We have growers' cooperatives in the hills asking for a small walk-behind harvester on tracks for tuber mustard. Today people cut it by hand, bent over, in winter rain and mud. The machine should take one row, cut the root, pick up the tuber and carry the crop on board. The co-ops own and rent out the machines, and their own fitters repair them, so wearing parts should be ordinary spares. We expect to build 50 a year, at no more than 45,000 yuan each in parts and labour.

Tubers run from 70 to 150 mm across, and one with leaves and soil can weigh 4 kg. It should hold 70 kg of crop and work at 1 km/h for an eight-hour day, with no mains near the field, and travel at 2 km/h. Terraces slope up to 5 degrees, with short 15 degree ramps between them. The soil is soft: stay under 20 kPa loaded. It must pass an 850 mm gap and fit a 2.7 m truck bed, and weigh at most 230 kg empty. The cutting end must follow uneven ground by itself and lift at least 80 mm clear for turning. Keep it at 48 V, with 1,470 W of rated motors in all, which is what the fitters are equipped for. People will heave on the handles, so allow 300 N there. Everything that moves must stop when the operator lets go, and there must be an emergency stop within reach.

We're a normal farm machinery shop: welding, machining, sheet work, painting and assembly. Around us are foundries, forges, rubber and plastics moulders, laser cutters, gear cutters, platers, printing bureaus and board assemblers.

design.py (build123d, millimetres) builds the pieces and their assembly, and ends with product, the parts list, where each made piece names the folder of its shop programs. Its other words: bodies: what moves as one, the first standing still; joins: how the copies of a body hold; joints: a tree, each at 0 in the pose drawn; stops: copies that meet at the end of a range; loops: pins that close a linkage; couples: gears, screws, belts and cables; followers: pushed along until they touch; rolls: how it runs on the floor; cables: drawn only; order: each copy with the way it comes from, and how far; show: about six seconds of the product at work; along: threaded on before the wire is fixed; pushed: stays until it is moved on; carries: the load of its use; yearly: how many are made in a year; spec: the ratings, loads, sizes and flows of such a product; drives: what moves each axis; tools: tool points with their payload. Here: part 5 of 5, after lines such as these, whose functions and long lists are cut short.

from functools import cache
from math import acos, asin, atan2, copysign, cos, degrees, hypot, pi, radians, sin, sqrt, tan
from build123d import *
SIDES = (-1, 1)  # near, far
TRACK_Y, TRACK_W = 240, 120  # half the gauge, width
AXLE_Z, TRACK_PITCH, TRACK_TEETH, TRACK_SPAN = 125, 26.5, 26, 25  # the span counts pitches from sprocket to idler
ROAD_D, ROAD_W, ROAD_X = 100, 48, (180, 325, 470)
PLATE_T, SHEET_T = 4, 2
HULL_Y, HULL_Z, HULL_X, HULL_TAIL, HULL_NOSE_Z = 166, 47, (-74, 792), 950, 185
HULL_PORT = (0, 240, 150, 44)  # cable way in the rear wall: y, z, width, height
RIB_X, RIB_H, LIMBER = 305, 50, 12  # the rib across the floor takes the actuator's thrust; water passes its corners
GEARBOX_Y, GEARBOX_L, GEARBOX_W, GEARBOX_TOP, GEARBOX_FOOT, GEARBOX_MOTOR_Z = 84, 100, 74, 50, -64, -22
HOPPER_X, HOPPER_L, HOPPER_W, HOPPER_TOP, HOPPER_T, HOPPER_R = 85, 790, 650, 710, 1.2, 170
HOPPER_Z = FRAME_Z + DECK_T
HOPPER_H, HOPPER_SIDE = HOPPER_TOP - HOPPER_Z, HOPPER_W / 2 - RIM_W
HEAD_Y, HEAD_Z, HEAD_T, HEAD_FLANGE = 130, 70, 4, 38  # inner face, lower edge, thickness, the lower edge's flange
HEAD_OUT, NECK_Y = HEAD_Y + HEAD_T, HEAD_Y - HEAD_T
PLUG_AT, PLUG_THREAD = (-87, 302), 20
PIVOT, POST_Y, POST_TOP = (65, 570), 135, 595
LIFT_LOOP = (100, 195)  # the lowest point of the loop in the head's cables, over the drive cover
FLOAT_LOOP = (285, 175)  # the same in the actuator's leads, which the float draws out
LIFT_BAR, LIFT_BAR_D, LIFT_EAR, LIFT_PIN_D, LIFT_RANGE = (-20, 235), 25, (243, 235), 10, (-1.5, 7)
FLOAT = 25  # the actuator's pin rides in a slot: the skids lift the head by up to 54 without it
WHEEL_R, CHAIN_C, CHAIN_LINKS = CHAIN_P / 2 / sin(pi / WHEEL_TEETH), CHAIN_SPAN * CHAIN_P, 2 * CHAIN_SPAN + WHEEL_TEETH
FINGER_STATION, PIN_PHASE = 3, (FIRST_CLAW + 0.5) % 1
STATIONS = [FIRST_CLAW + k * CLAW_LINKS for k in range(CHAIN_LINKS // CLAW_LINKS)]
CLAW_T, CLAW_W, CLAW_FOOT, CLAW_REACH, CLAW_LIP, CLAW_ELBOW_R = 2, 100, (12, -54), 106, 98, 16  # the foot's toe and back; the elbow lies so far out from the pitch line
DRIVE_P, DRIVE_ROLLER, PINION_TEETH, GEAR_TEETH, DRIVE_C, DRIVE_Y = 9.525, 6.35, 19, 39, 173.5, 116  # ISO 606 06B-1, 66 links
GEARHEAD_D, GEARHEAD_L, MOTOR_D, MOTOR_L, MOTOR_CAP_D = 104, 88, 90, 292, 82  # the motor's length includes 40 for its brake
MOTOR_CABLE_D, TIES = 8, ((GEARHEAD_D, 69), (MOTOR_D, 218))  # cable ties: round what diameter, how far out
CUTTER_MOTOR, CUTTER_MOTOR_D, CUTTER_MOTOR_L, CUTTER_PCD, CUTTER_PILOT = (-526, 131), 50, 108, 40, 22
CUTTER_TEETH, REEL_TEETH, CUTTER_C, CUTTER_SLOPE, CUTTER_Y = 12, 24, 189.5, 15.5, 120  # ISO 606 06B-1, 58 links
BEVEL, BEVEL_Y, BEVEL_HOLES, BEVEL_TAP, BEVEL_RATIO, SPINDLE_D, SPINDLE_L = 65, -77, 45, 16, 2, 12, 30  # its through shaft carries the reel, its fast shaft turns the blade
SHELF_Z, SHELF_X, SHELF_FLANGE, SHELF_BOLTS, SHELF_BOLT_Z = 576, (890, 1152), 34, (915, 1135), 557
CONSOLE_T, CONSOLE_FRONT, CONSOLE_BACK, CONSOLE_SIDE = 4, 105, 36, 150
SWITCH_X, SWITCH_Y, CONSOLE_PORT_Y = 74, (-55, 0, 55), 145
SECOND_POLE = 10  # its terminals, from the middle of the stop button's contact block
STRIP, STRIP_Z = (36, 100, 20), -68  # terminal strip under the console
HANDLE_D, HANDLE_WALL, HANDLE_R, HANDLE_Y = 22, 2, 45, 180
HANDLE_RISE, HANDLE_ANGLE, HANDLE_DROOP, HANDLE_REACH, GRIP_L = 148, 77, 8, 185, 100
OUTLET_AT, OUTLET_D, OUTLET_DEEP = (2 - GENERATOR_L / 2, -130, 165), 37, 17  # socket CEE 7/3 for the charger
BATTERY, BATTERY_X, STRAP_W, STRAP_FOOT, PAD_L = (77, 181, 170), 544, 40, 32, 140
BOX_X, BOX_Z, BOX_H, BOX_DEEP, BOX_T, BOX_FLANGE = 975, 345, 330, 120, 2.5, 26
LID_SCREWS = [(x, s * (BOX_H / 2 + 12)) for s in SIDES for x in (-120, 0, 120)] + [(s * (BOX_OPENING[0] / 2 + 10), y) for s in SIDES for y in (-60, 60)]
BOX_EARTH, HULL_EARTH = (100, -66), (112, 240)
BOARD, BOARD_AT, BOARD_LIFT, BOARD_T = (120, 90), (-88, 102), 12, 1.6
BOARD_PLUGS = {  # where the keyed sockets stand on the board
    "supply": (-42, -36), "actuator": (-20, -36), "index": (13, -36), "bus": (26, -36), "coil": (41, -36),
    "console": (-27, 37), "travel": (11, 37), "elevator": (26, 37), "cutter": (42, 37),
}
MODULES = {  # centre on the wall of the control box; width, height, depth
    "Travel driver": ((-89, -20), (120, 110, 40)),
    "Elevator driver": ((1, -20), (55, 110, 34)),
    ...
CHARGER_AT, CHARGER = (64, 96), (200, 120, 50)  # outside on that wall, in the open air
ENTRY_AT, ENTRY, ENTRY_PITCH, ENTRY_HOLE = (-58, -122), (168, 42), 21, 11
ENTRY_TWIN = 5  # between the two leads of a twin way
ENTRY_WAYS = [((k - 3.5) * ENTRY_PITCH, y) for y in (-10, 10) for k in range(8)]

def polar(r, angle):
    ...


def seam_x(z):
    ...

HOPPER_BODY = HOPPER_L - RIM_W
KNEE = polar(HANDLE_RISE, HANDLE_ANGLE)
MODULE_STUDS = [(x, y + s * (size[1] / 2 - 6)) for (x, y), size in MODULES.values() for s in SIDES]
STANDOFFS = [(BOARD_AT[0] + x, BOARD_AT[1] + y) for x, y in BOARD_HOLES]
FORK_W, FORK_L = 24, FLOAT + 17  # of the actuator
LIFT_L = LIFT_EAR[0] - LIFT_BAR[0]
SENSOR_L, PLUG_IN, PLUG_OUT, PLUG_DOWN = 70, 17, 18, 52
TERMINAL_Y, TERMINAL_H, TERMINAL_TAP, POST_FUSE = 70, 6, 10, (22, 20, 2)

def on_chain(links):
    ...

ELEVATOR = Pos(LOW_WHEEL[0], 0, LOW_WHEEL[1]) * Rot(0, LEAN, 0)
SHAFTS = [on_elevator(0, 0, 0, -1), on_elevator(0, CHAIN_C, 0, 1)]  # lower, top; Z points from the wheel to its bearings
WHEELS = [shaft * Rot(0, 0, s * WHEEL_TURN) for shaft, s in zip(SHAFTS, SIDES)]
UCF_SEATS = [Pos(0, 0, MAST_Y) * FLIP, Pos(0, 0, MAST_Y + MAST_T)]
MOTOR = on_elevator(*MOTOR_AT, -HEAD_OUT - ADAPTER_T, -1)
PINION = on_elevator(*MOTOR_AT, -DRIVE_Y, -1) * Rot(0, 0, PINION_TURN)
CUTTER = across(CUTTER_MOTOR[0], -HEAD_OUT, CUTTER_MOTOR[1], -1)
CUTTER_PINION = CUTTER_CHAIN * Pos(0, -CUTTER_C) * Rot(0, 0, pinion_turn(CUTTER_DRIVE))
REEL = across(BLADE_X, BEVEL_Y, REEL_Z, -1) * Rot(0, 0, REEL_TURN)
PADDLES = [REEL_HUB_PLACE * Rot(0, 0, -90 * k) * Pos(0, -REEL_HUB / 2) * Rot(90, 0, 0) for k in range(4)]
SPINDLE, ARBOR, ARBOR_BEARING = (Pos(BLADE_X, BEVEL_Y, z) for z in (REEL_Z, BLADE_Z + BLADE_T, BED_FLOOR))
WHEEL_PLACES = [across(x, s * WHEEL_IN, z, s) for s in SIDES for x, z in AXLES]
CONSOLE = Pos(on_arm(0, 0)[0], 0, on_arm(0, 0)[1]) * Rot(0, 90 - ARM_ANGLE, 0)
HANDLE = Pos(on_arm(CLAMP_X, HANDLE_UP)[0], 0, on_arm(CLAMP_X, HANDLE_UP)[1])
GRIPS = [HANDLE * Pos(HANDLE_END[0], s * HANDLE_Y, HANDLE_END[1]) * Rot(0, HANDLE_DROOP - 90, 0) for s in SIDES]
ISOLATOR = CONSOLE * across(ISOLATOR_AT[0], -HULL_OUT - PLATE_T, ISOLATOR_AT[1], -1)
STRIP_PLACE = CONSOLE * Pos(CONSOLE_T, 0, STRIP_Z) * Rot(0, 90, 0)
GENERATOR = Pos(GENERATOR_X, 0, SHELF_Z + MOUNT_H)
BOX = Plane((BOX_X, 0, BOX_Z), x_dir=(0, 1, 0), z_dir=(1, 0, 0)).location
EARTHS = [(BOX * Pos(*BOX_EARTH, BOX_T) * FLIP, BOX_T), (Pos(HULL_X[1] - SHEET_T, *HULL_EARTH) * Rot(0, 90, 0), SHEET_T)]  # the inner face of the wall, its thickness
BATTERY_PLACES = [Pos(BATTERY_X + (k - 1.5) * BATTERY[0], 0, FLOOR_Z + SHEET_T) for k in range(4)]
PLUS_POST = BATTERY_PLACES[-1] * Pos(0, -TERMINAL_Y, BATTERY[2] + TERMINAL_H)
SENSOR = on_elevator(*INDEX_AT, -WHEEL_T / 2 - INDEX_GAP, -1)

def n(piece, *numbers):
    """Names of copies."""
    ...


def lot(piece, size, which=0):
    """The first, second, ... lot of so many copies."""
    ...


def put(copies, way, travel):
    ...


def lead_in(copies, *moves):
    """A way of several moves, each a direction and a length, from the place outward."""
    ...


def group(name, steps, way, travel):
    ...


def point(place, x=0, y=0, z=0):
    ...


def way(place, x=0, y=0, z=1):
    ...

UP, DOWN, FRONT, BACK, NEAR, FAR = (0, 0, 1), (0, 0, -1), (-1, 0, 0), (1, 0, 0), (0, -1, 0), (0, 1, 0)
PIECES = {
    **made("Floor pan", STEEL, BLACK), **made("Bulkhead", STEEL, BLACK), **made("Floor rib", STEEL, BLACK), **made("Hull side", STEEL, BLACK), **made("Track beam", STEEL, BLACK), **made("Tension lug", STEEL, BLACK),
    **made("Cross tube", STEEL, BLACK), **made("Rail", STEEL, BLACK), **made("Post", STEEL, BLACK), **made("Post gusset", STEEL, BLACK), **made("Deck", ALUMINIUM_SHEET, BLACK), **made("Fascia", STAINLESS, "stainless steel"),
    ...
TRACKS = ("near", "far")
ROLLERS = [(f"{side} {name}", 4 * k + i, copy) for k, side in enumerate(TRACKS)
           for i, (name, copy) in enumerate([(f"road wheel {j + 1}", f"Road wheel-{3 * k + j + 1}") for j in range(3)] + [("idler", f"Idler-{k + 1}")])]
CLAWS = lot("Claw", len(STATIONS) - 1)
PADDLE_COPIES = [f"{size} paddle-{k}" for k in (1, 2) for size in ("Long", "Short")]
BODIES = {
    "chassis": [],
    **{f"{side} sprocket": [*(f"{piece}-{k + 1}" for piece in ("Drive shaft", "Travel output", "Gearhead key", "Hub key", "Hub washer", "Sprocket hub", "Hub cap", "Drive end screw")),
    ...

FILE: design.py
# Thread locker on the screws that turn with the work. The standing screws in tapped holes get it too, and aren't listed
LOCKED = {
    **{f"Drive shaft-{k + 1}": n("Drive end screw", k + 1) for k in range(2)},
    **{f"Stub axle-{k + 1}": n("Axle screw", k + 1) for k in range(6)}, **{f"Wheel hub-{k + 1}": lot("Wheel screw", 4, k) for k in range(2)},
    "Lower shaft-1": ["Wheel end screw-1"], "Top shaft-1": ["Wheel end screw-2"], "Pivot bar-1": lot("Pivot screw", 2), "Blade arbor-1": lot("Blade screw", 4) + lot("Arbor set screw", 2),
    "Pinion-1": ["Pinion set screw-1"], "Torque limiter-1": ["Limiter set screw-1"], "Cutter pinion-1": ["Cutter set screw-1"], "Reel sprocket-1": ["Cutter set screw-2"],
    "Reel hub-1": ["Reel set screw-1", *lot("Paddle screw", 8)],
}
RIM_NUTS = lot("Blind nut", 4 + len(LID_SCREWS))[4:]
JOINS = [
    # MIG fillet welds of the frame and the skids; TIG seams of hopper, claws, trough and control box, the last tight all round
    ["Bulkhead-1", "Floor pan-1", "weld"], ["Floor rib-1", "Floor pan-1", "weld"], ["Floor rib-1", "Bulkhead-1", "weld"],
    *[[f"Hull side-{k}", other, "weld"] for k in (1, 2) for other in ["Floor pan-1", "Floor rib-1", f"Track beam-{k}", f"Tension lug-{k}", *lot("Cross tube", 3)]],
    *[[f"Rail-{k}", tube, "weld"] for k in (1, 2) for tube in lot("Cross tube", 3)],
    *[[post, "Cross tube-1", "weld"] for post in lot("Post", 2)],
    *[[f"Post gusset-{k}", other, "weld"] for k in (1, 2) for other in (f"Post-{k}", f"Hull side-{k}")],
    *[[wall, "Hopper trough-1", "weld"] for wall in ("Hopper front-1", "Hopper rear-1")],
    *[[f"Skid-{k}", f"Nose block-{k}", "weld"] for k in (1, 2)], *[[guide, "Bed-1", "weld"] for guide in ("Near guide-1", "Far guide-1")],
    *[[pin, f"Sprocket hub-{k + 1}", "press"] for k in range(2) for pin in lot("Sprocket pin", 8, k)],
    *[[other, "Stripper bar-1", "weld"] for other in ("Near guide-1", "Far guide-1", *lot("Stripper rib", 2))],
    *[[plate, claw, "weld"] for k, claw in enumerate(CLAWS) for plate in lot("Claw cheek", 2, k) + n("Claw gusset", k + 1)], ["Finger-1", f"Claw heel-{FINGER_STATION + 1}", "weld"],
    *[[side, other, "weld"] for side in lot("Box side", 2) for other in ("Control box-1", "Box rim-1")], ["Box rim-1", "Control box-1", "weld"],
    *[[f"Pivot bush-{k}", f"Post-{k}", "press"] for k in (1, 2)],
    *[[nut, tube, "crimp"] for k, tube in enumerate(lot("Rail", 2) + lot("Cross tube", 3)) for nut in lot("Rivet nut", 4, k)],
    *[[f"Tube plug-{k + 1}", f"Rail-{k % 2 + 1}", "press"] for k in range(4)],
    *[[ring, copy, "press"] for _, k, copy in ROLLERS for ring in lot("Outer ring", 2, k)],
    *[[copy, "Control box-1", "press"] for copy in lot("Standoff", len(STANDOFFS)) + lot("Module stud", len(MODULE_STUDS)) + lot("Charger stud", 2) + lot("Entry stud", 2)],
    *[[nut, f"Box side-{k + 1}", "press"] for k in range(2) for nut in lot("Blind nut", 2, k)], *[[nut, "Box rim-1", "press"] for nut in RIM_NUTS],
    *[[nut, "Floor pan-1", "press"] for nut in lot("Cover nut", 2)], *[[nut, "Cutter frame-1", "press"] for nut in lot("Clinch nut", 4)],
    *[[stud, guide, "press"] for k, guide in enumerate(("Near guide-1", "Far guide-1")) for stud in lot("Guide stud", 3, k)],
    *[[f"Gearhead key-{k}", f"Travel output-{k}", "glue"] for k in (1, 2)],  # retaining compound keeps it in place while the shaft goes in
    *[[f"{trim}-{k + 1}", plate, "clamp"] for k, plate in enumerate(("Near head plate-1", "Far head plate-1")) for trim in ("Head trim", "Opening trim")],
    *[[f"Neck trim-{k}", f"Neck plate-{k}", "clamp"] for k in (1, 2)],
    *[[copy, "Handlebar-1", "clamp"] for copy in ["Run lever-1", *lot("Twist grip", 2)]],
    *[[pin, "Handlebar-1", "press"] for pin in lot("Clamp pin", 2)],
    *[[link, "Claw chain-1", "linked"] for link in lot("Attachment link", len(STATIONS))],  # riveted in by the chain's maker
    *[[f"Head liner-{k + 1}", plate, "glue"] for k, plate in enumerate(("Near head plate-1", "Far head plate-1"))],
    *[[f"Neck liner-{k}", f"Neck plate-{k}", "glue"] for k in (1, 2)],
    ["Mains plug-1", "Generator-1", "press"],  # the socket's contact springs grip it, and it pulls out by hand
    ["Gearhead tie-1", "Elevator motor-1", "tie"], ["Motor tie-1", "Elevator motor-1", "tie"],
    ["Lid gasket-1", "Box lid-1", "glue"], *[[pad, "Battery strap-1", "glue"] for pad in lot("Battery pad", 4)],
    *[[screw, part, "glue"] for part, screws in LOCKED.items() for screw in screws],
]


def hinge(name, on, moves, at, axis=FAR, **more):
    return {"name": name, "type": "hinge", "on": on, "moves": moves, "at": list(at), "axis": list(axis), **more}


def stroke(angle):
    """How far the actuator's rod stands out with the head lifted by that angle."""
    x, _, z = point(Pos(PIVOT[0], 0, PIVOT[1]) * Rot(0, angle, 0), LIFT_BAR[0] - PIVOT[0], 0, LIFT_BAR[1] - PIVOT[1])
    return round(hypot(x - LIFT_EAR[0], z - LIFT_EAR[1]) - LIFT_L, 1)


JOINTS = [
    *[hinge(f"{side} track", "chassis", f"{side} sprocket", (0, s * TRACK_Y, AXLE_Z), NEAR) for side, s in zip(TRACKS, SIDES)],
    *[hinge(name, "chassis", name, point(WHEEL_PLACES[k], z=ROAD_W / 2), NEAR) for name, k, _ in ROLLERS],
    hinge("head pivot", "chassis", "head", (PIVOT[0], 0, PIVOT[1]), range=list(LIFT_RANGE)),
    {"name": "actuator swing", "type": "turn-slide", "on": "chassis", "moves": "actuator", "at": [LIFT_EAR[0], 0, LIFT_EAR[1]], "axis": list(FRONT), "about": list(FAR),
     "range": {"slide": [0, FLOAT], "turn": [-1, 4]}, "holds_by": "load"},  # the slide is the head's float: its weight keeps the pin at the slot's rear end until the skids bear
    {"name": "head lift", "type": "slide", "on": "actuator", "moves": "actuator rod", "at": [LIFT_BAR[0], 0, LIFT_BAR[1]], "axis": list(FRONT), "range": [stroke(a) for a in LIFT_RANGE]},
    hinge("elevator", "head", "pinion", point(PINION)),
    hinge("lower wheel", "head", "lower wheel", point(SHAFTS[0])),
    hinge("top wheel", "head", "top wheel", point(SHAFTS[1])),
    hinge("cutter", "head", "cutter pinion", point(CUTTER_PINION), NEAR),
    hinge("reel", "head", "reel", point(REEL), NEAR),
    hinge("blade", "head", "blade", point(ARBOR), DOWN),
]

COUPLES = [
    *[{"follows": name, "drive": f"{TRACKS[k // 4]} track", "between": [copy, f"Track sprocket-{2 * (k // 4) + k % 2 + 1}"], "belt": f"Track-{k // 4 + 1}"} for name, k, copy in ROLLERS],
    {"follows": "lower wheel", "drive": "elevator", "between": ["Torque limiter-1", "Pinion-1"], "belt": "Drive chain-1"},
    {"follows": "top wheel", "drive": "lower wheel", "between": ["Chain wheel-2", "Chain wheel-1"], "belt": "Claw chain-1"},
    {"follows": "reel", "drive": "cutter", "between": ["Reel sprocket-1", "Cutter pinion-1"], "belt": "Cutter chain-1"},
    {"follows": "blade", "drive": "reel", "ratio": BEVEL_RATIO, "between": ["Bevel output-1", "Bevel input-1"], "unit": True},
]

# Tracks, claws, reel, blade and chains run open or half covered: they turn only while the run lever is held at the handlebar.
DRIVES = [
    *[{"joint": f"{side} track", "by": [f"Travel motor-{k + 1}", f"Travel output-{k + 1}"], "rated": 45, "peak": 90, "speed": 360, "brake": True} for k, side in enumerate(TRACKS)],
    # The chain runs at a steady 0.7 m/s: a tuber leaves its claw on the top wheel and flies into the hopper. Three claws at 4 kg take 20 N m at the limiter.
    {"joint": "elevator", "by": ["Elevator motor-1", "Elevator motor shaft-1"], "rated": 20, "peak": 40, "speed": 1200, "brake": True},
    # The blade turns as fast as the gearhead: 80 N at its rim, 160 at peak, of which a tuber under the reel takes about a fifth.
    {"joint": "cutter", "by": ["Cutter motor-1", "Cutter motor shaft-1"], "rated": 8, "peak": 16, "speed": 1200},
    {"joint": "head lift", "by": ["Actuator-1", "Actuator rod-1"], "rated": 3000, "peak": 3000, "speed": 5, "brake": True},
]


# Order of assembly


def each_side(steps):
    """The steps for the near side, then for the far side; steps takes 0 or 1, and the ways outward and inward."""
    return steps(0, NEAR, FAR) + steps(1, FAR, NEAR)


def one_by_one(copies, ways, travel):
    return [put([copy], w, travel) for copy, w in zip(copies, ways)]


def roller_steps(name, k, copy, out, inward):
    first, second = ([f"Inner ring-{2 * k + i}", f"Outer ring-{2 * k + i}"] for i in (1, 2))
    return [*group(name, [{"put": [copy]}, put(first, inward, 20), put(n("Bearing spacer", k + 1), out, 60), put(second, out, 20)], out, 100), put(n("Axle collar", k + 1), out, 50)]


def shaft_steps(k, shaft):
    """Bearings, shaft and wheel on the bridge or the mast."""
    out, inward = way(SHAFTS[k]), way(SHAFTS[k], z=-1)
    return [
        put([f"Wheel bearing-{2 * k + 1}", f"Wheel bearing insert-{2 * k + 1}"], inward, 20), put([f"Wheel bearing-{2 * k + 2}", f"Wheel bearing insert-{2 * k + 2}"], out, 20),
        put(lot("Wheel bearing bolt", 4, k), inward, 60), put(lot("Wheel bearing nut", 4, k), out, 20), put([shaft], inward, 130),
        *one_by_one(lot("Wheel set screw", 2, k), [way(WHEELS[k] * seat, 0, 1, 0) for seat in UCF_SEATS], 10),
        put(n("Wheel key", k + 1), way(WHEELS[k], 1, 0, 0), 10),
        *group(f"wheel {k + 1}", [{"put": n("Wheel hub", k + 1)}, put(n("Chain wheel", k + 1), inward, 30), put(lot("Wheel screw", 4, k), inward, 25)], inward, 45),
        put(n("End plate", k + 1), inward, 10), put(n("Wheel end screw", k + 1), inward, 25),
    ]


def side_plate_steps(k, plate, out, inward):
    return [{"put": [plate]}, put(n("Neck plate", k + 1), inward, 20), put(lot("Lap screw", 5, k), out, 20), put(lot("Lap nut", 5, k), inward, 15),
            put([f"Head liner-{k + 1}", f"Neck liner-{k + 1}"], inward, 10)]


def station_steps(k):
    """A claw or the finger is welded on the bench, and screwed to its link."""
    place, heel, number = on_chain(STATIONS[k]), n("Claw heel", k + 1), k - (k > FINGER_STATION)
    out = way(place)
    if k == FINGER_STATION:
        carried = group("finger", [{"put": heel}, put(["Finger-1"], out, 10)], out, 8)
    else:
        carried = [put(heel, out, 8), *group(f"claw {number + 1}", [{"put": [CLAWS[number]]}, put(n("Claw gusset", number + 1), way(place, 1, 0, 0), 100),
                                                                    *one_by_one(lot("Claw cheek", 2, number), (NEAR, FAR), 10)], out, 8)]
    return [*carried, put(lot("Claw screw", 2, k), out, 18), lead_in(lot("Claw nut", 2, k), (way(place, z=-1), 10), (way(place, -1, 0, 0), 80))]


CUTTER_STEPS = [
    {"put": ["Cutter frame-1"]}, *each_side(lambda k, out, inward: [put(lot("Clinch nut", 2, k), inward, 10)]),
    put(["Knife-1"], DOWN, 10), put(lot("Knife screw", 3), DOWN, 20), put(lot("Knife nut", 3), UP, 15),
    put(["Arbor bearing-1", "Arbor bearing insert-1"], UP, 20), put(lot("Arbor bearing screw", 2), DOWN, 30), put(lot("Arbor bearing nut", 2), UP, 15),
    put(["Blade arbor-1"], DOWN, 160), {"put": ["Arbor circlip-1"], "in_place": "opened"}, put(["Insert set screw-1"], FAR, 10), put(["Blade-1"], DOWN, 10), put(lot("Blade screw", 4), DOWN, 15),
    put(["Bevel gearbox-1", "Bevel input-1", "Bevel output-1"], UP, 40), put(lot("Arbor set screw", 2), BACK, 12),
    put(["Reel sprocket-1"], NEAR, 20), put(["Cutter set screw-2"], way(REEL, 0, 1, 0), 12), put(lot("Bevel spacer", 4), UP, 10), put(["Cutter bracket-1"], UP, 30), put(lot("Bevel screw", 4), UP, 35),
    put(["Reel hub-1"], FAR, 40), put(["Reel set screw-1"], way(REEL, 1, 0, 0), 15),
    *[step for k, place in enumerate(PADDLES) for step in (put([PADDLE_COPIES[k]], FAR, 110), put(lot("Paddle sleeve", 2, k), way(place), 15),
                                                           put(n("Paddle strip", k + 1), way(place), 10), put(lot("Paddle screw", 2, k), way(place), 30))],
]
HEAD_STEPS = [
    *side_plate_steps(0, "Near head plate-1", NEAR, FAR),
    put(["Head plug-1"], NEAR, 25), put(["Gland nut-1"], FAR, 20),
    put(["Motor adapter-1"], NEAR, 20), put(["Elevator motor-1", "Elevator motor shaft-1"], NEAR, 70), put(lot("Motor washer", 4), FAR, 10), put(lot("Motor screw", 4), FAR, 40),
    put(["Pinion-1"], FAR, 40), put(["Pinion set screw-1"], way(PINION, 0, 1, 0), 14),
    put(["Cutter motor-1", "Cutter motor cap-1", "Cutter motor shaft-1"], NEAR, 40), put(lot("Cutter motor screw", 4), FAR, 20), put(["Cutter pinion-1"], FAR, 30), put(["Cutter set screw-1"], way(CUTTER_PINION, 0, 1, 0), 12),
    put(lot("Spacer tube", 4), FAR, 20),
    *group("boot", [{"put": ["Bridge-1"]}, put(["Index sensor-1"], NEAR, 70), put(["Sensor nut-1"], FAR, 50), put(["Sensor nut-2"], NEAR, 20),
                    *shaft_steps(0, "Lower shaft-1"), put(["Limiter key-1"], way(WHEELS[0], 1, 0, 0), 10), put(["Torque limiter-1"], NEAR, 35),
                    put(["Limiter set screw-1"], way(WHEELS[0], 0, 1, 0), 12)], FAR, 260),
    put(lot("Bridge screw", 4), NEAR, 90), {"put": ["Drive chain-1"], "in_place": "wound"},
    put(lot("Mast bar", 5) + ["Jack bar-1"], FAR, 20), put(lot("Bar screw", 6), NEAR, 30),
    {"group": "jack", "steps": [{"put": ["Jack screw-1"]}, put(["Jack nut-1"], way(ELEVATOR), 85)]}, lead_in(["@jack"], (way(ELEVATOR, z=-1), 75), (FAR, 120)),
    *group("mast", [{"put": ["Mast-1"]}, *shaft_steps(1, "Top shaft-1")], FAR, 100),
    put(lot("Mast washer", 2), FAR, 10), put(lot("Mast screw", 2), FAR, 35),
    {"put": ["Claw chain-1", *lot("Attachment link", len(STATIONS))], "in_place": "wound"},
    *[step for k in range(len(STATIONS)) for step in station_steps(k)],
    *group("trough", [{"put": ["Bed-1"]}, *each_side(lambda k, out, inward: [
        *group(f"guide {k + 1}", [{"put": [("Near guide-1", "Far guide-1")[k]]}, put(lot("Guide stud", 3, k), inward, 15)], out, 20), put(lot("Guide spacer", 3, k), out, 15)]),
        *group("stripper", [{"put": ["Stripper bar-1"]}, put(lot("Stripper rib", 2), FRONT, 10)], FRONT, 60)], way(ELEVATOR, z=-1), 480), put(lot("Bed screw", 3), NEAR, 20),
    put(lot("Spacer tube", 4, 1), FAR, 20), put(["Pivot bar-1"], FAR, 20),
    *group("far side", side_plate_steps(1, "Far head plate-1", FAR, NEAR), FAR, 40),
    put(n("Mast washer", 3, 4, 5, 6), FAR, 10), put(lot("Mast bolt", 4), FAR, 110), put(lot("Bed screw", 3, 1), FAR, 20),
    *each_side(lambda k, out, inward: [*group(f"nose {k + 1}", [{"put": n("Nose block", k + 1)}, put(n("Skid", k + 1), DOWN, 60)], out, 60), put(lot("Nose screw", 2, k), UP, 20), put(lot("Nose nut", 2, k), DOWN, 70)]),
    *group("cutter", CUTTER_STEPS, FRONT, 320),
    *each_side(lambda k, out, inward: [put(lot("Frame screw", 2, k), out, 20)]),
    put(lot("Bracket screw", 2), NEAR, 25), put(lot("Bracket washer", 2), FAR, 15), put(lot("Bracket nut", 2), FAR, 15), {"put": ["Cutter chain-1"], "in_place": "wound"},
    put(lot("Head trim", 2), (-0.6, 0, 0.8), 40), put(lot("Neck trim", 2), UP, 20), {"put": lot("Opening trim", 2), "in_place": "wound"},
    {"put": ["Gearhead tie-1", "Motor tie-1"], "in_place": "tied"},
]

CONSOLE_UP, CONSOLE_DOWN = way(CONSOLE), way(CONSOLE, z=-1)
ORDER = [
    {"put": ["Floor pan-1"]}, put(lot("Cover nut", 2), BACK, 10), put(["Bulkhead-1"], UP, 150), put(["Floor rib-1"], UP, 60),
    *each_side(lambda k, out, inward: [put(n("Hull side", k + 1), out, 20), put(n("Track beam", k + 1), out, 20), put(n("Tension lug", k + 1), out, 20)]),
    put(lot("Cross tube", 3), UP, 20), *one_by_one(lot("Rail", 2), (NEAR, FAR), 20), put(lot("Post gusset", 2), FRONT, 100), put(lot("Post", 2), FRONT, 40),
    put(lot("Rivet nut", 4), NEAR, 20), put(lot("Rivet nut", 4, 1), FAR, 20), put(n("Rivet nut", *range(9, 21)), UP, 20),

    *one_by_one(lot("Pivot bush", 2), (FAR, NEAR), 25), put(lot("Tube plug", 2), FRONT, 20), put(lot("Tube plug", 2, 1), BACK, 20), {"put": ["Port trim-1"], "in_place": "wound"},
    *each_side(lambda k, out, inward: [
        put(lot("Stub axle", 3, k), out, 60), *(lead_in(lot(piece, 3, k), (inward, 60), (BACK, 60), (UP, 300)) for piece in ("Axle washer", "Axle nut")),
        lead_in(n("Idler bolt", k + 1), (inward, 150), (UP, 300)), put(n("Idler axle", k + 1), out, 140),
        *group(f"tensioner {k + 1}", [{"put": n("Tension screw", k + 1)}, put(n("Tension nut", k + 1), BACK, 125)], FRONT, 115),
        put(lot("Guard spacer", 3, k), out, 20), lead_in(lot("Hull screw", 3, k), (inward, 60), (BACK, 40), (UP, 200)),
        lead_in([f"Drive bearing-{2 * k + 1}", f"Drive bearing insert-{2 * k + 1}"], (inward, 40), (UP, 120), (FRONT, 200)), put(lot("Outer bearing bolt", 2, k), out, 45), put(lot("Drive bearing nut", 2, k), inward, 25),
        put([f"Drive bearing-{2 * k + 2}", f"Drive bearing insert-{2 * k + 2}"], out, 20)]),
    put(lot("Inner bearing bolt", 2), NEAR, 55), put(lot("Drive bearing nut", 2, 2), FAR, 25),
    *each_side(lambda k, out, inward: [
        {"group": f"travel motor {k + 1}", "steps": [
            {"put": n("Torque arm", k + 1)}, put(n("Arm mount", k + 1), BACK, 20), put(n("Arm nut", 2 * k + 1), FRONT, 20),
            put([f"Travel motor-{k + 1}", f"Travel output-{k + 1}"], UP, 40), put(lot("Gearhead screw", 4, k), DOWN, 25), put(n("Gearhead key", k + 1), out, 90)]},
        lead_in([f"@travel motor {k + 1}"], (FRONT, 16), (UP, RIB_H), (BACK, 440), (UP, 300)), put(n("Drive shaft", k + 1), out, 180),
        put(lot("Drive set screw", 2, k), UP, 160), lead_in(n("Arm nut", 2 * k + 2), (BACK, 60), (UP, 300))]),
    lead_in(["Drive cover-1"], (UP, 2), (FRONT, 260)), put(lot("Cover screw", 2), FRONT, 20),
    *group("lift", [{"put": ["Actuator-1", "Actuator rod-1"]}, put(["Lift bar-1"], NEAR, 150)], FRONT, 320), put(["Clevis pin-1"], NEAR, 35), put(["Clevis clip-1"], UP, 15),
    *group("head", HEAD_STEPS, FRONT, 220),
    put(lot("Pivot washer", 2), UP, 50), *one_by_one(lot("Pivot screw", 2), (NEAR, FAR), 45), *one_by_one(n("Bar screw", 7, 8), (NEAR, FAR), 25),
    *each_side(lambda k, out, inward: [
        put(n("Hub washer", k + 1), out, 130), put(n("Hub key", k + 1), BACK, 10),
        *group(f"sprocket {k + 1}", [{"put": n("Sprocket hub", k + 1)}, *(put(lot("Sprocket pin", 4, 2 * k + i), w, 25) for i, w in enumerate((NEAR, FAR))),
                                     put(n("Track sprocket", k + 2), inward, 30)], out, 130),
        *(step for roller in ROLLERS[4 * k:4 * k + 4] for step in roller_steps(*roller, out, inward)),
        put(n("Track guard", k + 1), out, 20), put(lot("Guard screw", 3, k), out, 30), put(n("Idler slide", k + 1), out, 30),
        put(lot("Slide washer", 2, k), out, 10), put(lot("Slide screw", 2, k), out, 20), put(lot("Axle screw", 3, k), out, 45), put(n("Idler nut", k + 1), out, 25),
        {"put": n("Track", k + 1), "in_place": "wound"}, put(n("Track sprocket", 3 * k + 1), out, 30), put(n("Hub cap", k + 1), out, 25), put(n("Drive end screw", k + 1), out, 45),
        put(n("Fascia", k + 1), out, 20), put(lot("Fascia screw", 4, k), out, 20)]),
    lead_in(["Earth screw-2"], (FRONT, 50), (UP, 150)), *(lead_in([copy], (BACK, 30), (UP, 150)) for copy in ("Earth washer-2", "Earth nut-2")),
    put(["Battery tray-1"], UP, 300), *one_by_one(lot("Battery", 4), [UP] * 4, 300), *group("strap", [{"put": ["Battery strap-1"]}, put(lot("Battery pad", 2), DOWN, 180), put(lot("Battery pad", 2, 1), DOWN, 180)], UP, 300),
    put(lot("Strap screw", 2), DOWN, 25), put(lot("Strap nut", 2), UP, 20), put(["Post fuse-1"], UP, 150), put(["Post screw-1"], UP, 30),
    *each_side(lambda k, out, inward: [put(n("Rear plate", k + 1), BACK, 150), put(lot("Rear bolt", 4, k), out, 30), put(lot("Rear nut", 4, k), inward, 20)]),
    put(["Shelf-1"], UP, 50), *each_side(lambda k, out, inward: [put(lot("Shelf screw", 2, k), out, 25), put(lot("Shelf nut", 2, k), inward, 15)]),
    *group("control box", [
        {"put": ["Control box-1"]}, *each_side(lambda k, out, inward: group(f"box side {k + 1}", [{"put": n("Box side", k + 1)}, put(lot("Blind nut", 2, k), inward, 10)], out, 20)),
        put(lot("Standoff", len(STANDOFFS)), FRONT, 20),
        put(lot("Module stud", len(MODULE_STUDS)), FRONT, 15), put(lot("Charger stud", 2) + lot("Entry stud", 2) + ["Earth screw-1"], BACK, 130), put(["Earth washer-1"], FRONT, 20), put(["Earth nut-1"], FRONT, 20),
        *group("box rim", [{"put": ["Box rim-1"]}, put(RIM_NUTS, FRONT, 10)], BACK, 20), put(["Charger-1"], FRONT, 20), put(lot("Charger nut", 2), FRONT, 70),
        put([f"{name}-1" for name in MODULES], BACK, 130), put(lot("Module nut", len(MODULE_STUDS)), BACK, 130), put(["Entry plate-1"], FRONT, 15), put(lot("Entry nut", 2), FRONT, 20),
        put(["Control board-1"], BACK, 130), put(lot("Board screw", len(STANDOFFS)), BACK, 130)], BACK, 380),
    *each_side(lambda k, out, inward: [put(lot("Box screw", 2, k), out, 20)]),
    *group("lid", [{"put": ["Box lid-1"]}, put(["Lid gasket-1"], FRONT, 10), put(lot("Lid spacer", len(LID_SCREWS)), FRONT, 10)], BACK, 30), put(lot("Lid screw", len(LID_SCREWS)), BACK, 20),
    *group("generator", [{"put": ["Generator-1", "Generator tank-1", "Generator handle-1", "Generator switch-1"]}, put(lot("Rubber mount", 4), DOWN, 20)], UP, 30), put(lot("Mount nut", 4), DOWN, 20), put(["Mains plug-1"], FRONT, 25),
    *group("console", [
        {"put": ["Console-1"]}, put(["Terminal strip-1"], CONSOLE_DOWN, 110), put(lot("Strip screw", 2), way(STRIP_PLACE, z=-1), 20), put(lot("Strip nut", 2), way(STRIP_PLACE), 120),
        put(lot("Grommet", 2), CONSOLE_UP, 10), put(lot("Handle clamp", 2), CONSOLE_UP, 20), put(["Handlebar-1"], CONSOLE_UP, 30), put(lot("Handle clamp", 2, 1), CONSOLE_UP, 20),
        put(lot("Clamp screw", 4), CONSOLE_UP, 55), put(lot("Clamp nut", 4), CONSOLE_DOWN, 15), put(lot("Clamp pin", 2), CONSOLE_UP, 40),
        put(["Stop button-1", *lot("Selector", 2)], CONSOLE_UP, 25), put(lot("Contact block", 3), CONSOLE_DOWN, 20),
        put(["Run lever-1"], way(GRIPS[1], z=-1), 130), put(lot("Twist grip", 2), way(GRIPS[1], z=-1), 110)], CONSOLE_UP, 170),
    *each_side(lambda k, out, inward: [put(lot("Console screw", 2, k), out, 25), lead_in(lot("Console nut", 2, k), (inward, 25), (CONSOLE_DOWN, 35), (way(CONSOLE, 1, 0, 0), 150))]),
    put(["Isolator knob-1"], NEAR, 25), put(["Isolator-1"], FAR, 15),
    put(["Deck-1"], UP, 20), put(lot("Deck screw", 6), UP, 20),
    *group("hopper", [{"put": ["Hopper trough-1"]}, put(["Hopper front-1"], FRONT, 30), put(["Hopper rear-1"], BACK, 30)], UP, 300), lead_in(lot("Hopper screw", 6), (UP, 20), (BACK, 30), (UP, 400)),
]


# Cables


def cable(d, *stops):
    """A stop is a point, or a point and the way that the cable runs there; a name says which body carries the stops after it."""
    body, fixed = "chassis", []
    for stop in stops:
        if isinstance(stop, str):
            body = stop
        else:
            fixed.append((body, Vector(stop[0]), Vector(stop[1])) if len(stop) == 2 else (body, Vector(stop), None))
    points = [p for _, p, _ in fixed]
    smooth = lambda k: (points[k + 1] - points[k]).normalized() + (points[k] - points[k - 1]).normalized()
    listed = lambda v: [round(c, 3) for c in v]
    return {"d": d, "finish": "black rubber", "through": [[body, listed(p), listed((smooth(k) if heading is None else heading).normalized())] for k, (body, p, heading) in enumerate(fixed)]}


def terminal(module, end, aside=0):
    """A screw of a module's lower (-1) or upper (1) terminal row."""
    (x, y), (_, height, depth) = MODULES[module]
    return point(BOX, x + aside, y + end * (height / 2 - 20), BOX_T + depth)


def charger_lead(end, aside):
    return point(BOX * Pos(*CHARGER_AT), aside, end * (CHARGER[1] / 2 - 20), -CHARGER[2])


def socket(name):
    return point(BOX * Pos(*BOARD_AT), *BOARD_PLUGS[name], BOARD_LIFT + BOARD_T + 1)


def hop(start, end, deep):
    """An arch in the control box, with its crown so far from the wall."""
    (_, y0, z0), (_, y1, z1) = start, end
    return [(start, BACK), ((BOX_X + deep, (y0 + y1) / 2, (z0 + z1) / 2), (0, y1 - y0, z1 - z0)), (end, FRONT)]


def leaving(start, number, deep, side=0):
    """From a terminal out through a way of the entry plate, or through one side of a twin way."""
    x, y = ENTRY_WAYS[number]
    at = lambda z: point(BOX * Pos(*ENTRY_AT), x + side * ENTRY_TWIN / 2, y, z)
    return [*hop(start, at(25), deep), (at(-15), FRONT)]


def along_hull(y, z):
    """Through the hull's port and forward over the batteries."""
    return [((HULL_X[1] + 15, y, HULL_PORT[1]), FRONT), ((HULL_X[1] - 20, y, HULL_PORT[1]), FRONT), ((BATTERY_X + 100, y, z), FRONT), ((BATTERY_X - 170, y, z), FRONT)]


def under_shelf(y):
    """Up in front of the control box and back over it."""
    z = SHELF_Z - 28
    return [((BOX_X - 60, y, 285), UP), ((BOX_X - 60, y, z - 50), UP), ((BOX_X - 10, y, z), BACK), ((SHELF_X[1], y, z), BACK)]


def post_of(battery, side):
    return point(BATTERY_PLACES[battery], 0, side * TERMINAL_Y, BATTERY[2] + 3)


def to_head(side, y, z):
    """Past the actuator in a hanging loop, which the lift draws out, and over the lift bar to the neck plate."""
    return [((200, side * y, 272), FRONT), ((LIFT_LOOP[0], side * y, LIFT_LOOP[1]), FRONT), "head", (0, side * (y - 10), 285), (PLUG_AT[0] + 30, side * 72, z), ((PLUG_AT[0], side * (HEAD_Y - 24), z), (0, side, 0))]


def strip_terminal(end, aside):
    return point(STRIP_PLACE, aside, end * (STRIP[1] / 2 - 20), STRIP[2]), way(STRIP_PLACE)


def switch_terminal(y, aside=0):
    return point(CONSOLE, SWITCH_X + aside, y, -CONSOLE_T - 44), CONSOLE_UP


def up_the_handle(side, aside):
    y = side * (HANDLE_Y - HANDLE_D / 2 - 3) - aside * side
    return [point(CONSOLE, 70, side * 85, -66), point(CONSOLE, 78, side * 120, -38), (point(CONSOLE, SWITCH_X + aside / 2, side * CONSOLE_PORT_Y, -10), CONSOLE_UP), (point(CONSOLE, SWITCH_X + aside / 2, side * CONSOLE_PORT_Y, 10), CONSOLE_UP),
            point(HANDLE, KNEE[0] * 0.7, y, KNEE[1] * 0.5), point(HANDLE, KNEE[0] + 18, y, KNEE[1] - 22)]


PLUG_MOUTH = (PLUG_AT[0], -HEAD_Y - PLUG_OUT, PLUG_AT[1] - PLUG_DOWN)
SAG = [(-121, -152, 194), (-157, -165, 140), (-196, -168, 116), (-239, -168, 134), (-292, -168, 154)]
ALONG_PLATE = [(-182, 172), (-238, 171), (-285, 182), (-327, 201), (-392, 216), (-445, 196)]  # the cutter's leads, over the gearhead's flange
SLACK_AT, SLACK_R = (-487, 203), 28  # a turn of spare length in the cutter's Hall lead
FUSE_WAYS = {name: 15 * (k - 2.5) for k, name in enumerate(("charger", "converter", "precharge", "elevator", "cutter", "actuator"))}


def fused(name, aside=0):
    return terminal("Fuse block", 1, FUSE_WAYS[name] + aside)


def to_cutter(number, y, out):
    """From the cutter's driver to the head, round the near plate's rear edge and forward, so far out from it."""
    z = ALONG_PLATE[0][1]
    return [*leaving(terminal("Cutter driver", -1, y - 5), number, 76 - y), *along_hull(y, 272), *to_head(-1, 92 - y, PLUG_AT[1])[:4], (-70, out - 104, 258), (-122, out - 114, 205),
            ((seam_x(z) + 12 + out, -HEAD_Y - HEAD_T / 2, z), NEAR), *((x, -HEAD_OUT - out, z) for x, z in ALONG_PLATE)]


# Rails:
#   230 V AC, 2.3 A: generator (550 W continuous), behind its breaker -> charger (515 W in and 450 W out at most).
#     The earth core joins the generator's frame, the charger, the box's earth screw and, by 6 mm2, the hull's.
#   48 V, 50 A, 10 mm2: four batteries in series -> post fuse -> fuse -> isolator -> contactor -> travel driver; all returns meet at the minus bar.
#   48 V by the fuse block, fed in 10 mm2. Ahead of the isolator: charger (8 A; fuse 15 A, 2.5 mm2). Ahead of the contactor: converter (3 A, 1.5 mm2) and precharge resistor (2 A, 1.5 mm2).
#     Behind the contactor: elevator driver (25 A, 4 mm2), cutter driver (10 A, 2.5 mm2), and actuator (5 A, 2.5 mm2), where the resistor and the board's bus input join.
#   12 V, 5 A: converter -> control board: contactor coil 0.33 A, enable lines, index sensor. 5 V, 0.5 A: on the board, for the controller, the grips and the actuator's pot.
# In work at 1 km/h with a full hopper the machine draws about 430 W: tracks 180 (400 N of rolling resistance), cutter and reel 130, elevator 70, brakes and controls 50.
#   The generator carries nearly all of that, and charges at each halt; the battery gives the rest and the peaks, or runs the machine alone for about an hour and a half.
# Loads, their drivers and cables:
#   travel motors (9 A, 18 A peak) with Hall sensors and brakes: travel driver, a hybrid cable each, 3 x 2.5 mm2 + 7 x 0.34.
#   elevator motor (12 A, 24 A peak) with Hall sensors and brake: its driver, by the head plug, 3 x 2.5 mm2 + 7 x 0.14.
#   cutter motor (5 A, 10 A peak) with Hall sensors: its driver, 3 x 1 mm2 and 5 x 0.14.
#   actuator (1.5 A, limited to 3 A) and its pot: its own driver; enable, out, in and pot go to the board, 6 x 0.25 mm2.
#   index sensor: an input of the board, 3 x 0.25 mm2. When its pulses or a driver's tacho fail (limiter slipping, blade stalled), the board stops the tracks.
#   twist grips and selectors (lift, harvest): inputs of the board, by the terminal strip and the console cable, 12 x 0.34 mm2.
#   stop button: one pole feeds the contactor's coil and the run lever, the other the precharge resistor (1.2 A at most, 2 x 1.5 mm2), so it cuts every drive, and the brakes close.
#     A third pole closes and earths the generator's ignition, 2 x 0.5 mm2, so the engine stops too.
#     The board closes the contactor once, when the resistor has charged the bus, and only if the mirror contact says that it had opened.
#   run lever: the enable line of all drivers and of the actuator, wired past the controller; let go, they brake to a stand. It doesn't switch the contactor.
#     The same line and its ground, 2 x 0.34 mm2 from the terminal strip, reach the charger's select input: 8 A while the lever is held, 4 A at rest or if the lead breaks.
CABLES = [
    # Supply
    cable(8, (charger_lead(1, -16), FRONT), ((SHELF_X[0] - 20, 10, 480), NEAR), ((SHELF_X[0] - 20, -130, SHELF_Z), UP), (point(GENERATOR * Pos(*OUTLET_AT), -11, 0, -40), UP)),
    cable(4, *leaving(fused("charger"), 8, 110, -1), ((SHELF_X[0] - 5, -130, 300), UP), ((SHELF_X[0] - 10, -20, 400), FAR), (charger_lead(-1, -6), BACK)),  # plus
    cable(4, *leaving(terminal("Minus bar", -1, 0), 8, 100, 1), ((SHELF_X[0] - 5, -112, 295), UP), ((SHELF_X[0] - 5, -30, 385), FAR), (charger_lead(-1, -20), BACK)),  # minus
    *[cable(7, (post_of(k, side), BACK), (post_of(k + 1, side), BACK)) for k, side in enumerate((1, -1, 1))],
    cable(8, *leaving(terminal("Fuse", -1), 0, 80), *along_hull(-56, 0)[:2], (point(PLUS_POST, 1.5 * POST_FUSE[0], 0, POST_FUSE[1] / 2), FRONT)),
    cable(8, *leaving(terminal("Minus bar", -1, -7), 1, 90), *along_hull(-43, 250)[:3], (500, -46, 250), (post_of(0, -1), (-1, -0.3, -0.3))),
    cable(8, *leaving(terminal("Fuse", 1, -5), 10, 92), *under_shelf(-95), point(ISOLATOR, -35, -20, -85), (point(ISOLATOR, -7, 0, -PLATE_T - CONSOLE_T - 44), NEAR)),
    cable(8, *leaving(terminal("Contactor", -1, -10), 11, 104), *under_shelf(-72), point(ISOLATOR, -20, -25, -100), (point(ISOLATOR, 7, 0, -PLATE_T - CONSOLE_T - 44), NEAR)),
    cable(7, *hop(terminal("Contactor", 1, -12), terminal("Travel driver", 1, 48), 100)),
    *[cable(7, *hop(start, terminal("Fuse block", -1, FUSE_WAYS[name]), deep)) for start, name, deep in (
        (terminal("Fuse", 1, 6), "charger", 108), (terminal("Contactor", -1, 4), "precharge", 96), (terminal("Contactor", 1, -2), "cutter", 84))],
    *[cable(d, *hop(fused(way_name), terminal(module, 1, aside), deep)) for d, way_name, module, aside, deep in (
        (3, "converter", "Converter", 16, 112), (5, "elevator", "Elevator driver", 5, 82), (4, "cutter", "Cutter driver", 5, 72))],  # plus
    *[cable(3, *leaving(start, 9, deep, s), *under_shelf(2 * s - 108), point(CONSOLE, 86, 5 * s - 40, -92), switch_terminal(SWITCH_Y[1] + 8 * s, SECOND_POLE))
      for s, start, deep in ((-1, fused("precharge"), 102), (1, terminal("Precharge resistor", 1), 86))],  # by the stop button
    cable(3, *hop(terminal("Precharge resistor", -1), fused("actuator", -3), 62)),
    *[cable(d, *hop(terminal("Minus bar", end, at), terminal(module, 1, aside), deep)) for d, end, at, module, aside, deep in (
        (7, -1, 7, "Travel driver", 34, 70), (5, 1, -7, "Elevator driver", 18, 62), (4, 1, 0, "Cutter driver", 18, 66), (3, 1, 7, "Converter", 4, 94))],  # minus
    cable(5, *hop(terminal("Converter", -1), socket("supply"), 110)),
    # Earth
    cable(4, (charger_lead(-1, 36), FRONT), ((SHELF_X[0], BOX_EARTH[0], 370), DOWN), (point(EARTHS[0][0], 0, -4, 7), BACK)),
    cable(5, (point(EARTHS[0][0], 0, 4, 7), FRONT), (point(EARTHS[1][0], 0, 0, 7), FRONT)),
    # Signals in the control box
    cable(4, *hop(socket("coil"), terminal("Contactor", 1, 14), 110)),
    *[cable(2, *hop(socket("bus"), end, deep)) for end, deep in ((fused("actuator", 3), 104), (terminal("Minus bar", 1, -3), 50))],
    *[cable(4, *hop(socket(name), terminal(f"{name.capitalize()} driver", 1, -16), deep)) for name, deep in (("travel", 66), ("elevator", 76), ("cutter", 90))],
    # Chassis
    *[cable(10, *leaving(terminal("Travel driver", -1, aside), number, 84), *along_hull(y, 250), (270, s * GEARBOX_Y, 225), ((GEARBOX_L / 2 + 135, s * GEARBOX_Y, AXLE_Z + 24), DOWN))
      for s, aside, number, y in ((-1, -10, 2, -29), (1, 40, 7, 56))],
    *[cable(4, *leaving(start, number, deep), *along_hull(y, z), ((FLOAT_LOOP[0], y + 14, FLOAT_LOOP[1]), FRONT), "actuator", ((LIFT_EAR[0] - FORK_L, y + 14, LIFT_EAR[1]), FRONT))
      for start, number, deep, y, z in ((fused("actuator"), 4, 106, 21, 250), (terminal("Minus bar", -1, 4), 5, 98, 28, 250), (socket("actuator"), 6, 88, 35, 258))],
    # Head
    cable(MOTOR_CABLE_D, *leaving(terminal("Elevator driver", -1, -5), 3, 76), *along_hull(-14, 272), *to_head(-1, 106, PLUG_AT[1]), ((PLUG_AT[0], PLUG_IN - HEAD_Y, PLUG_AT[1]), NEAR)),
    cable(MOTOR_CABLE_D, "head", (PLUG_MOUTH, DOWN), *SAG, *((point(MOTOR, (d + MOTOR_CABLE_D) / 2, 0, z), NEAR) for d, z in TIES), (point(MOTOR, (MOTOR_D + MOTOR_CABLE_D) / 2, 0, MOTOR_L - 22), NEAR)),
    cable(6, *to_cutter(12, 0, 7), (-472, -142, 177), (-502, -146, 172), (-540, -172, 160), (point(CUTTER, -24, 16, 95), NEAR), point(CUTTER, -12, 0, CUTTER_MOTOR_L + 28), (point(CUTTER, 8, -10, CUTTER_MOTOR_L), FAR)),
    cable(3, *to_cutter(13, 8, 12), *((SLACK_AT[0] + polar(SLACK_R, -45 - 60 * k)[0], -150 - k, SLACK_AT[1] + polar(SLACK_R, -45 - 60 * k)[1]) for k in range(8)),
          (point(CUTTER, 0, 30, 70), NEAR), point(CUTTER, 0, 20, CUTTER_MOTOR_L + 14), (point(CUTTER, 0, 8, CUTTER_MOTOR_L), FAR)),
    cable(4, *leaving(socket("index"), 14, 60), *along_hull(42, 272), *to_head(-1, 76, PLUG_AT[1])[:4], (-70, -80, 276), (point(SENSOR, 30, 0, SENSOR_L + 22), way(SENSOR, -1, 0, 0)),
          (point(SENSOR, z=SENSOR_L), FAR)),
    # Console
    cable(8, *leaving(socket("console"), 15, 96), *under_shelf(12), point(CONSOLE, 62, 25, -110), (strip_terminal(1, 8)[0], way(STRIP_PLACE, z=-1))),
    cable(4, (charger_lead(1, 4), FRONT), ((BOX_X - 78, 60, 515), UP), *under_shelf(30)[2:], point(CONSOLE, 66, 38, -104), (strip_terminal(1, 2)[0], way(STRIP_PLACE, z=-1))),  # the charger's select input
    cable(4, (point(GENERATOR, -72, -112, 108), DOWN), ((SHELF_X[0] - 17, -112, SHELF_Z + 24), DOWN), ((SHELF_X[0] - 17, -112, SHELF_Z - 16), DOWN), ((SHELF_X[0] + 10, -70, SHELF_Z - 46), FAR),
          *under_shelf(-12)[2:], point(CONSOLE, 60, 4, -104), switch_terminal(SWITCH_Y[1] + 8, -SECOND_POLE)),  # engine stop
    *[cable(4, strip_terminal(end, aside), point(CONSOLE, 52, (y + end * 30) / 2, -74), switch_terminal(y)) for y, end, aside in zip(SWITCH_Y, (-1, -1, 1), (-4, 4, -4))],
    *[cable(4, strip_terminal(s, -10), *up_the_handle(s, 0), (point(GRIPS[s > 0], 0, -19.5 * s, GRIP_L + 25), way(GRIPS[0], z=-1)), (point(GRIPS[s > 0], 0, -19.5 * s, GRIP_L), way(GRIPS[0], z=-1))) for s in SIDES],
    cable(4, strip_terminal(1, 2), *up_the_handle(1, 4.5), (point(GRIPS[1], -22, 0, GRIP_L + 20), way(GRIPS[0], z=-1))),
]

APPROACH, WORK_SECONDS, TRAVEL_SPEED, CHAIN_SPEED, REEL_SPEED = 300, 3, 280, 700, 600
PINION_SPEED, CUTTER_SPEED = round(degrees(CHAIN_SPEED / WHEEL_R) * GEAR_TEETH / PINION_TEETH), REEL_SPEED * REEL_TEETH / CUTTER_TEETH
HARVEST = {"roll": APPROACH + TRAVEL_SPEED * WORK_SECONDS, "cutter": CUTTER_SPEED * WORK_SECONDS, "elevator": PINION_SPEED * WORK_SECONDS}

product = {
    "name": "Tracked tuber mustard harvester",
    "yearly": 50,
    "pieces": PIECES,
    "bodies": BODIES,
    "joins": JOINS,
    "joints": JOINTS,
    "stops": [{"joint": "actuator swing.slide", "at": at, "between": ["Clevis pin-1", "Bulkhead-1"]} for at in (0, FLOAT)],
    "followers": [{"joint": "actuator swing.slide", "between": ["Clevis pin-1", "Bulkhead-1"], "pushed": True}],  # the pin stays on the slot's end while the actuator lifts; only the ground moves it off
    "loops": [{"between": ["actuator rod", "head"], "at": [LIFT_BAR[0], 0, LIFT_BAR[1]], "axis": list(FAR)}],
    "couples": COUPLES,
    "drives": DRIVES,
    "rolls": {"along": list(FRONT), "wheels": [[f"{side} track", f"Track sprocket-{2 * k + 1}"] for k, side in enumerate(TRACKS)]},  # the sprockets roll in the tracks, and these on the floor
    "cables": CABLES,
    "order": ORDER,
    "show": [{"move": {"head lift": stroke(LIFT_RANGE[1]), "actuator swing.slide": 0}, "seconds": 1}, {"move": {"roll": APPROACH}, "seconds": 1},
             {"move": {"head lift": 0, "actuator swing.slide": 0}, "seconds": 1}, {"move": HARVEST, "seconds": WORK_SECONDS, "steady": True}],
    "tools": [{"on": "Hopper trough-1", "at": [HOPPER_X + HOPPER_BODY / 2, 0, HOPPER_Z + HOPPER_H / 2], "payload_kg": 70},
              {"on": "Claw-1", "at": point(on_chain(STATIONS[0]), z=CLAW_REACH / 2), "payload_kg": 4}],
    "carries": [{"on": ["Hopper trough-1"], "newtons": 700}],
    "spec": {"grams": 180000, "volts": 48, "watts": 1470},
}
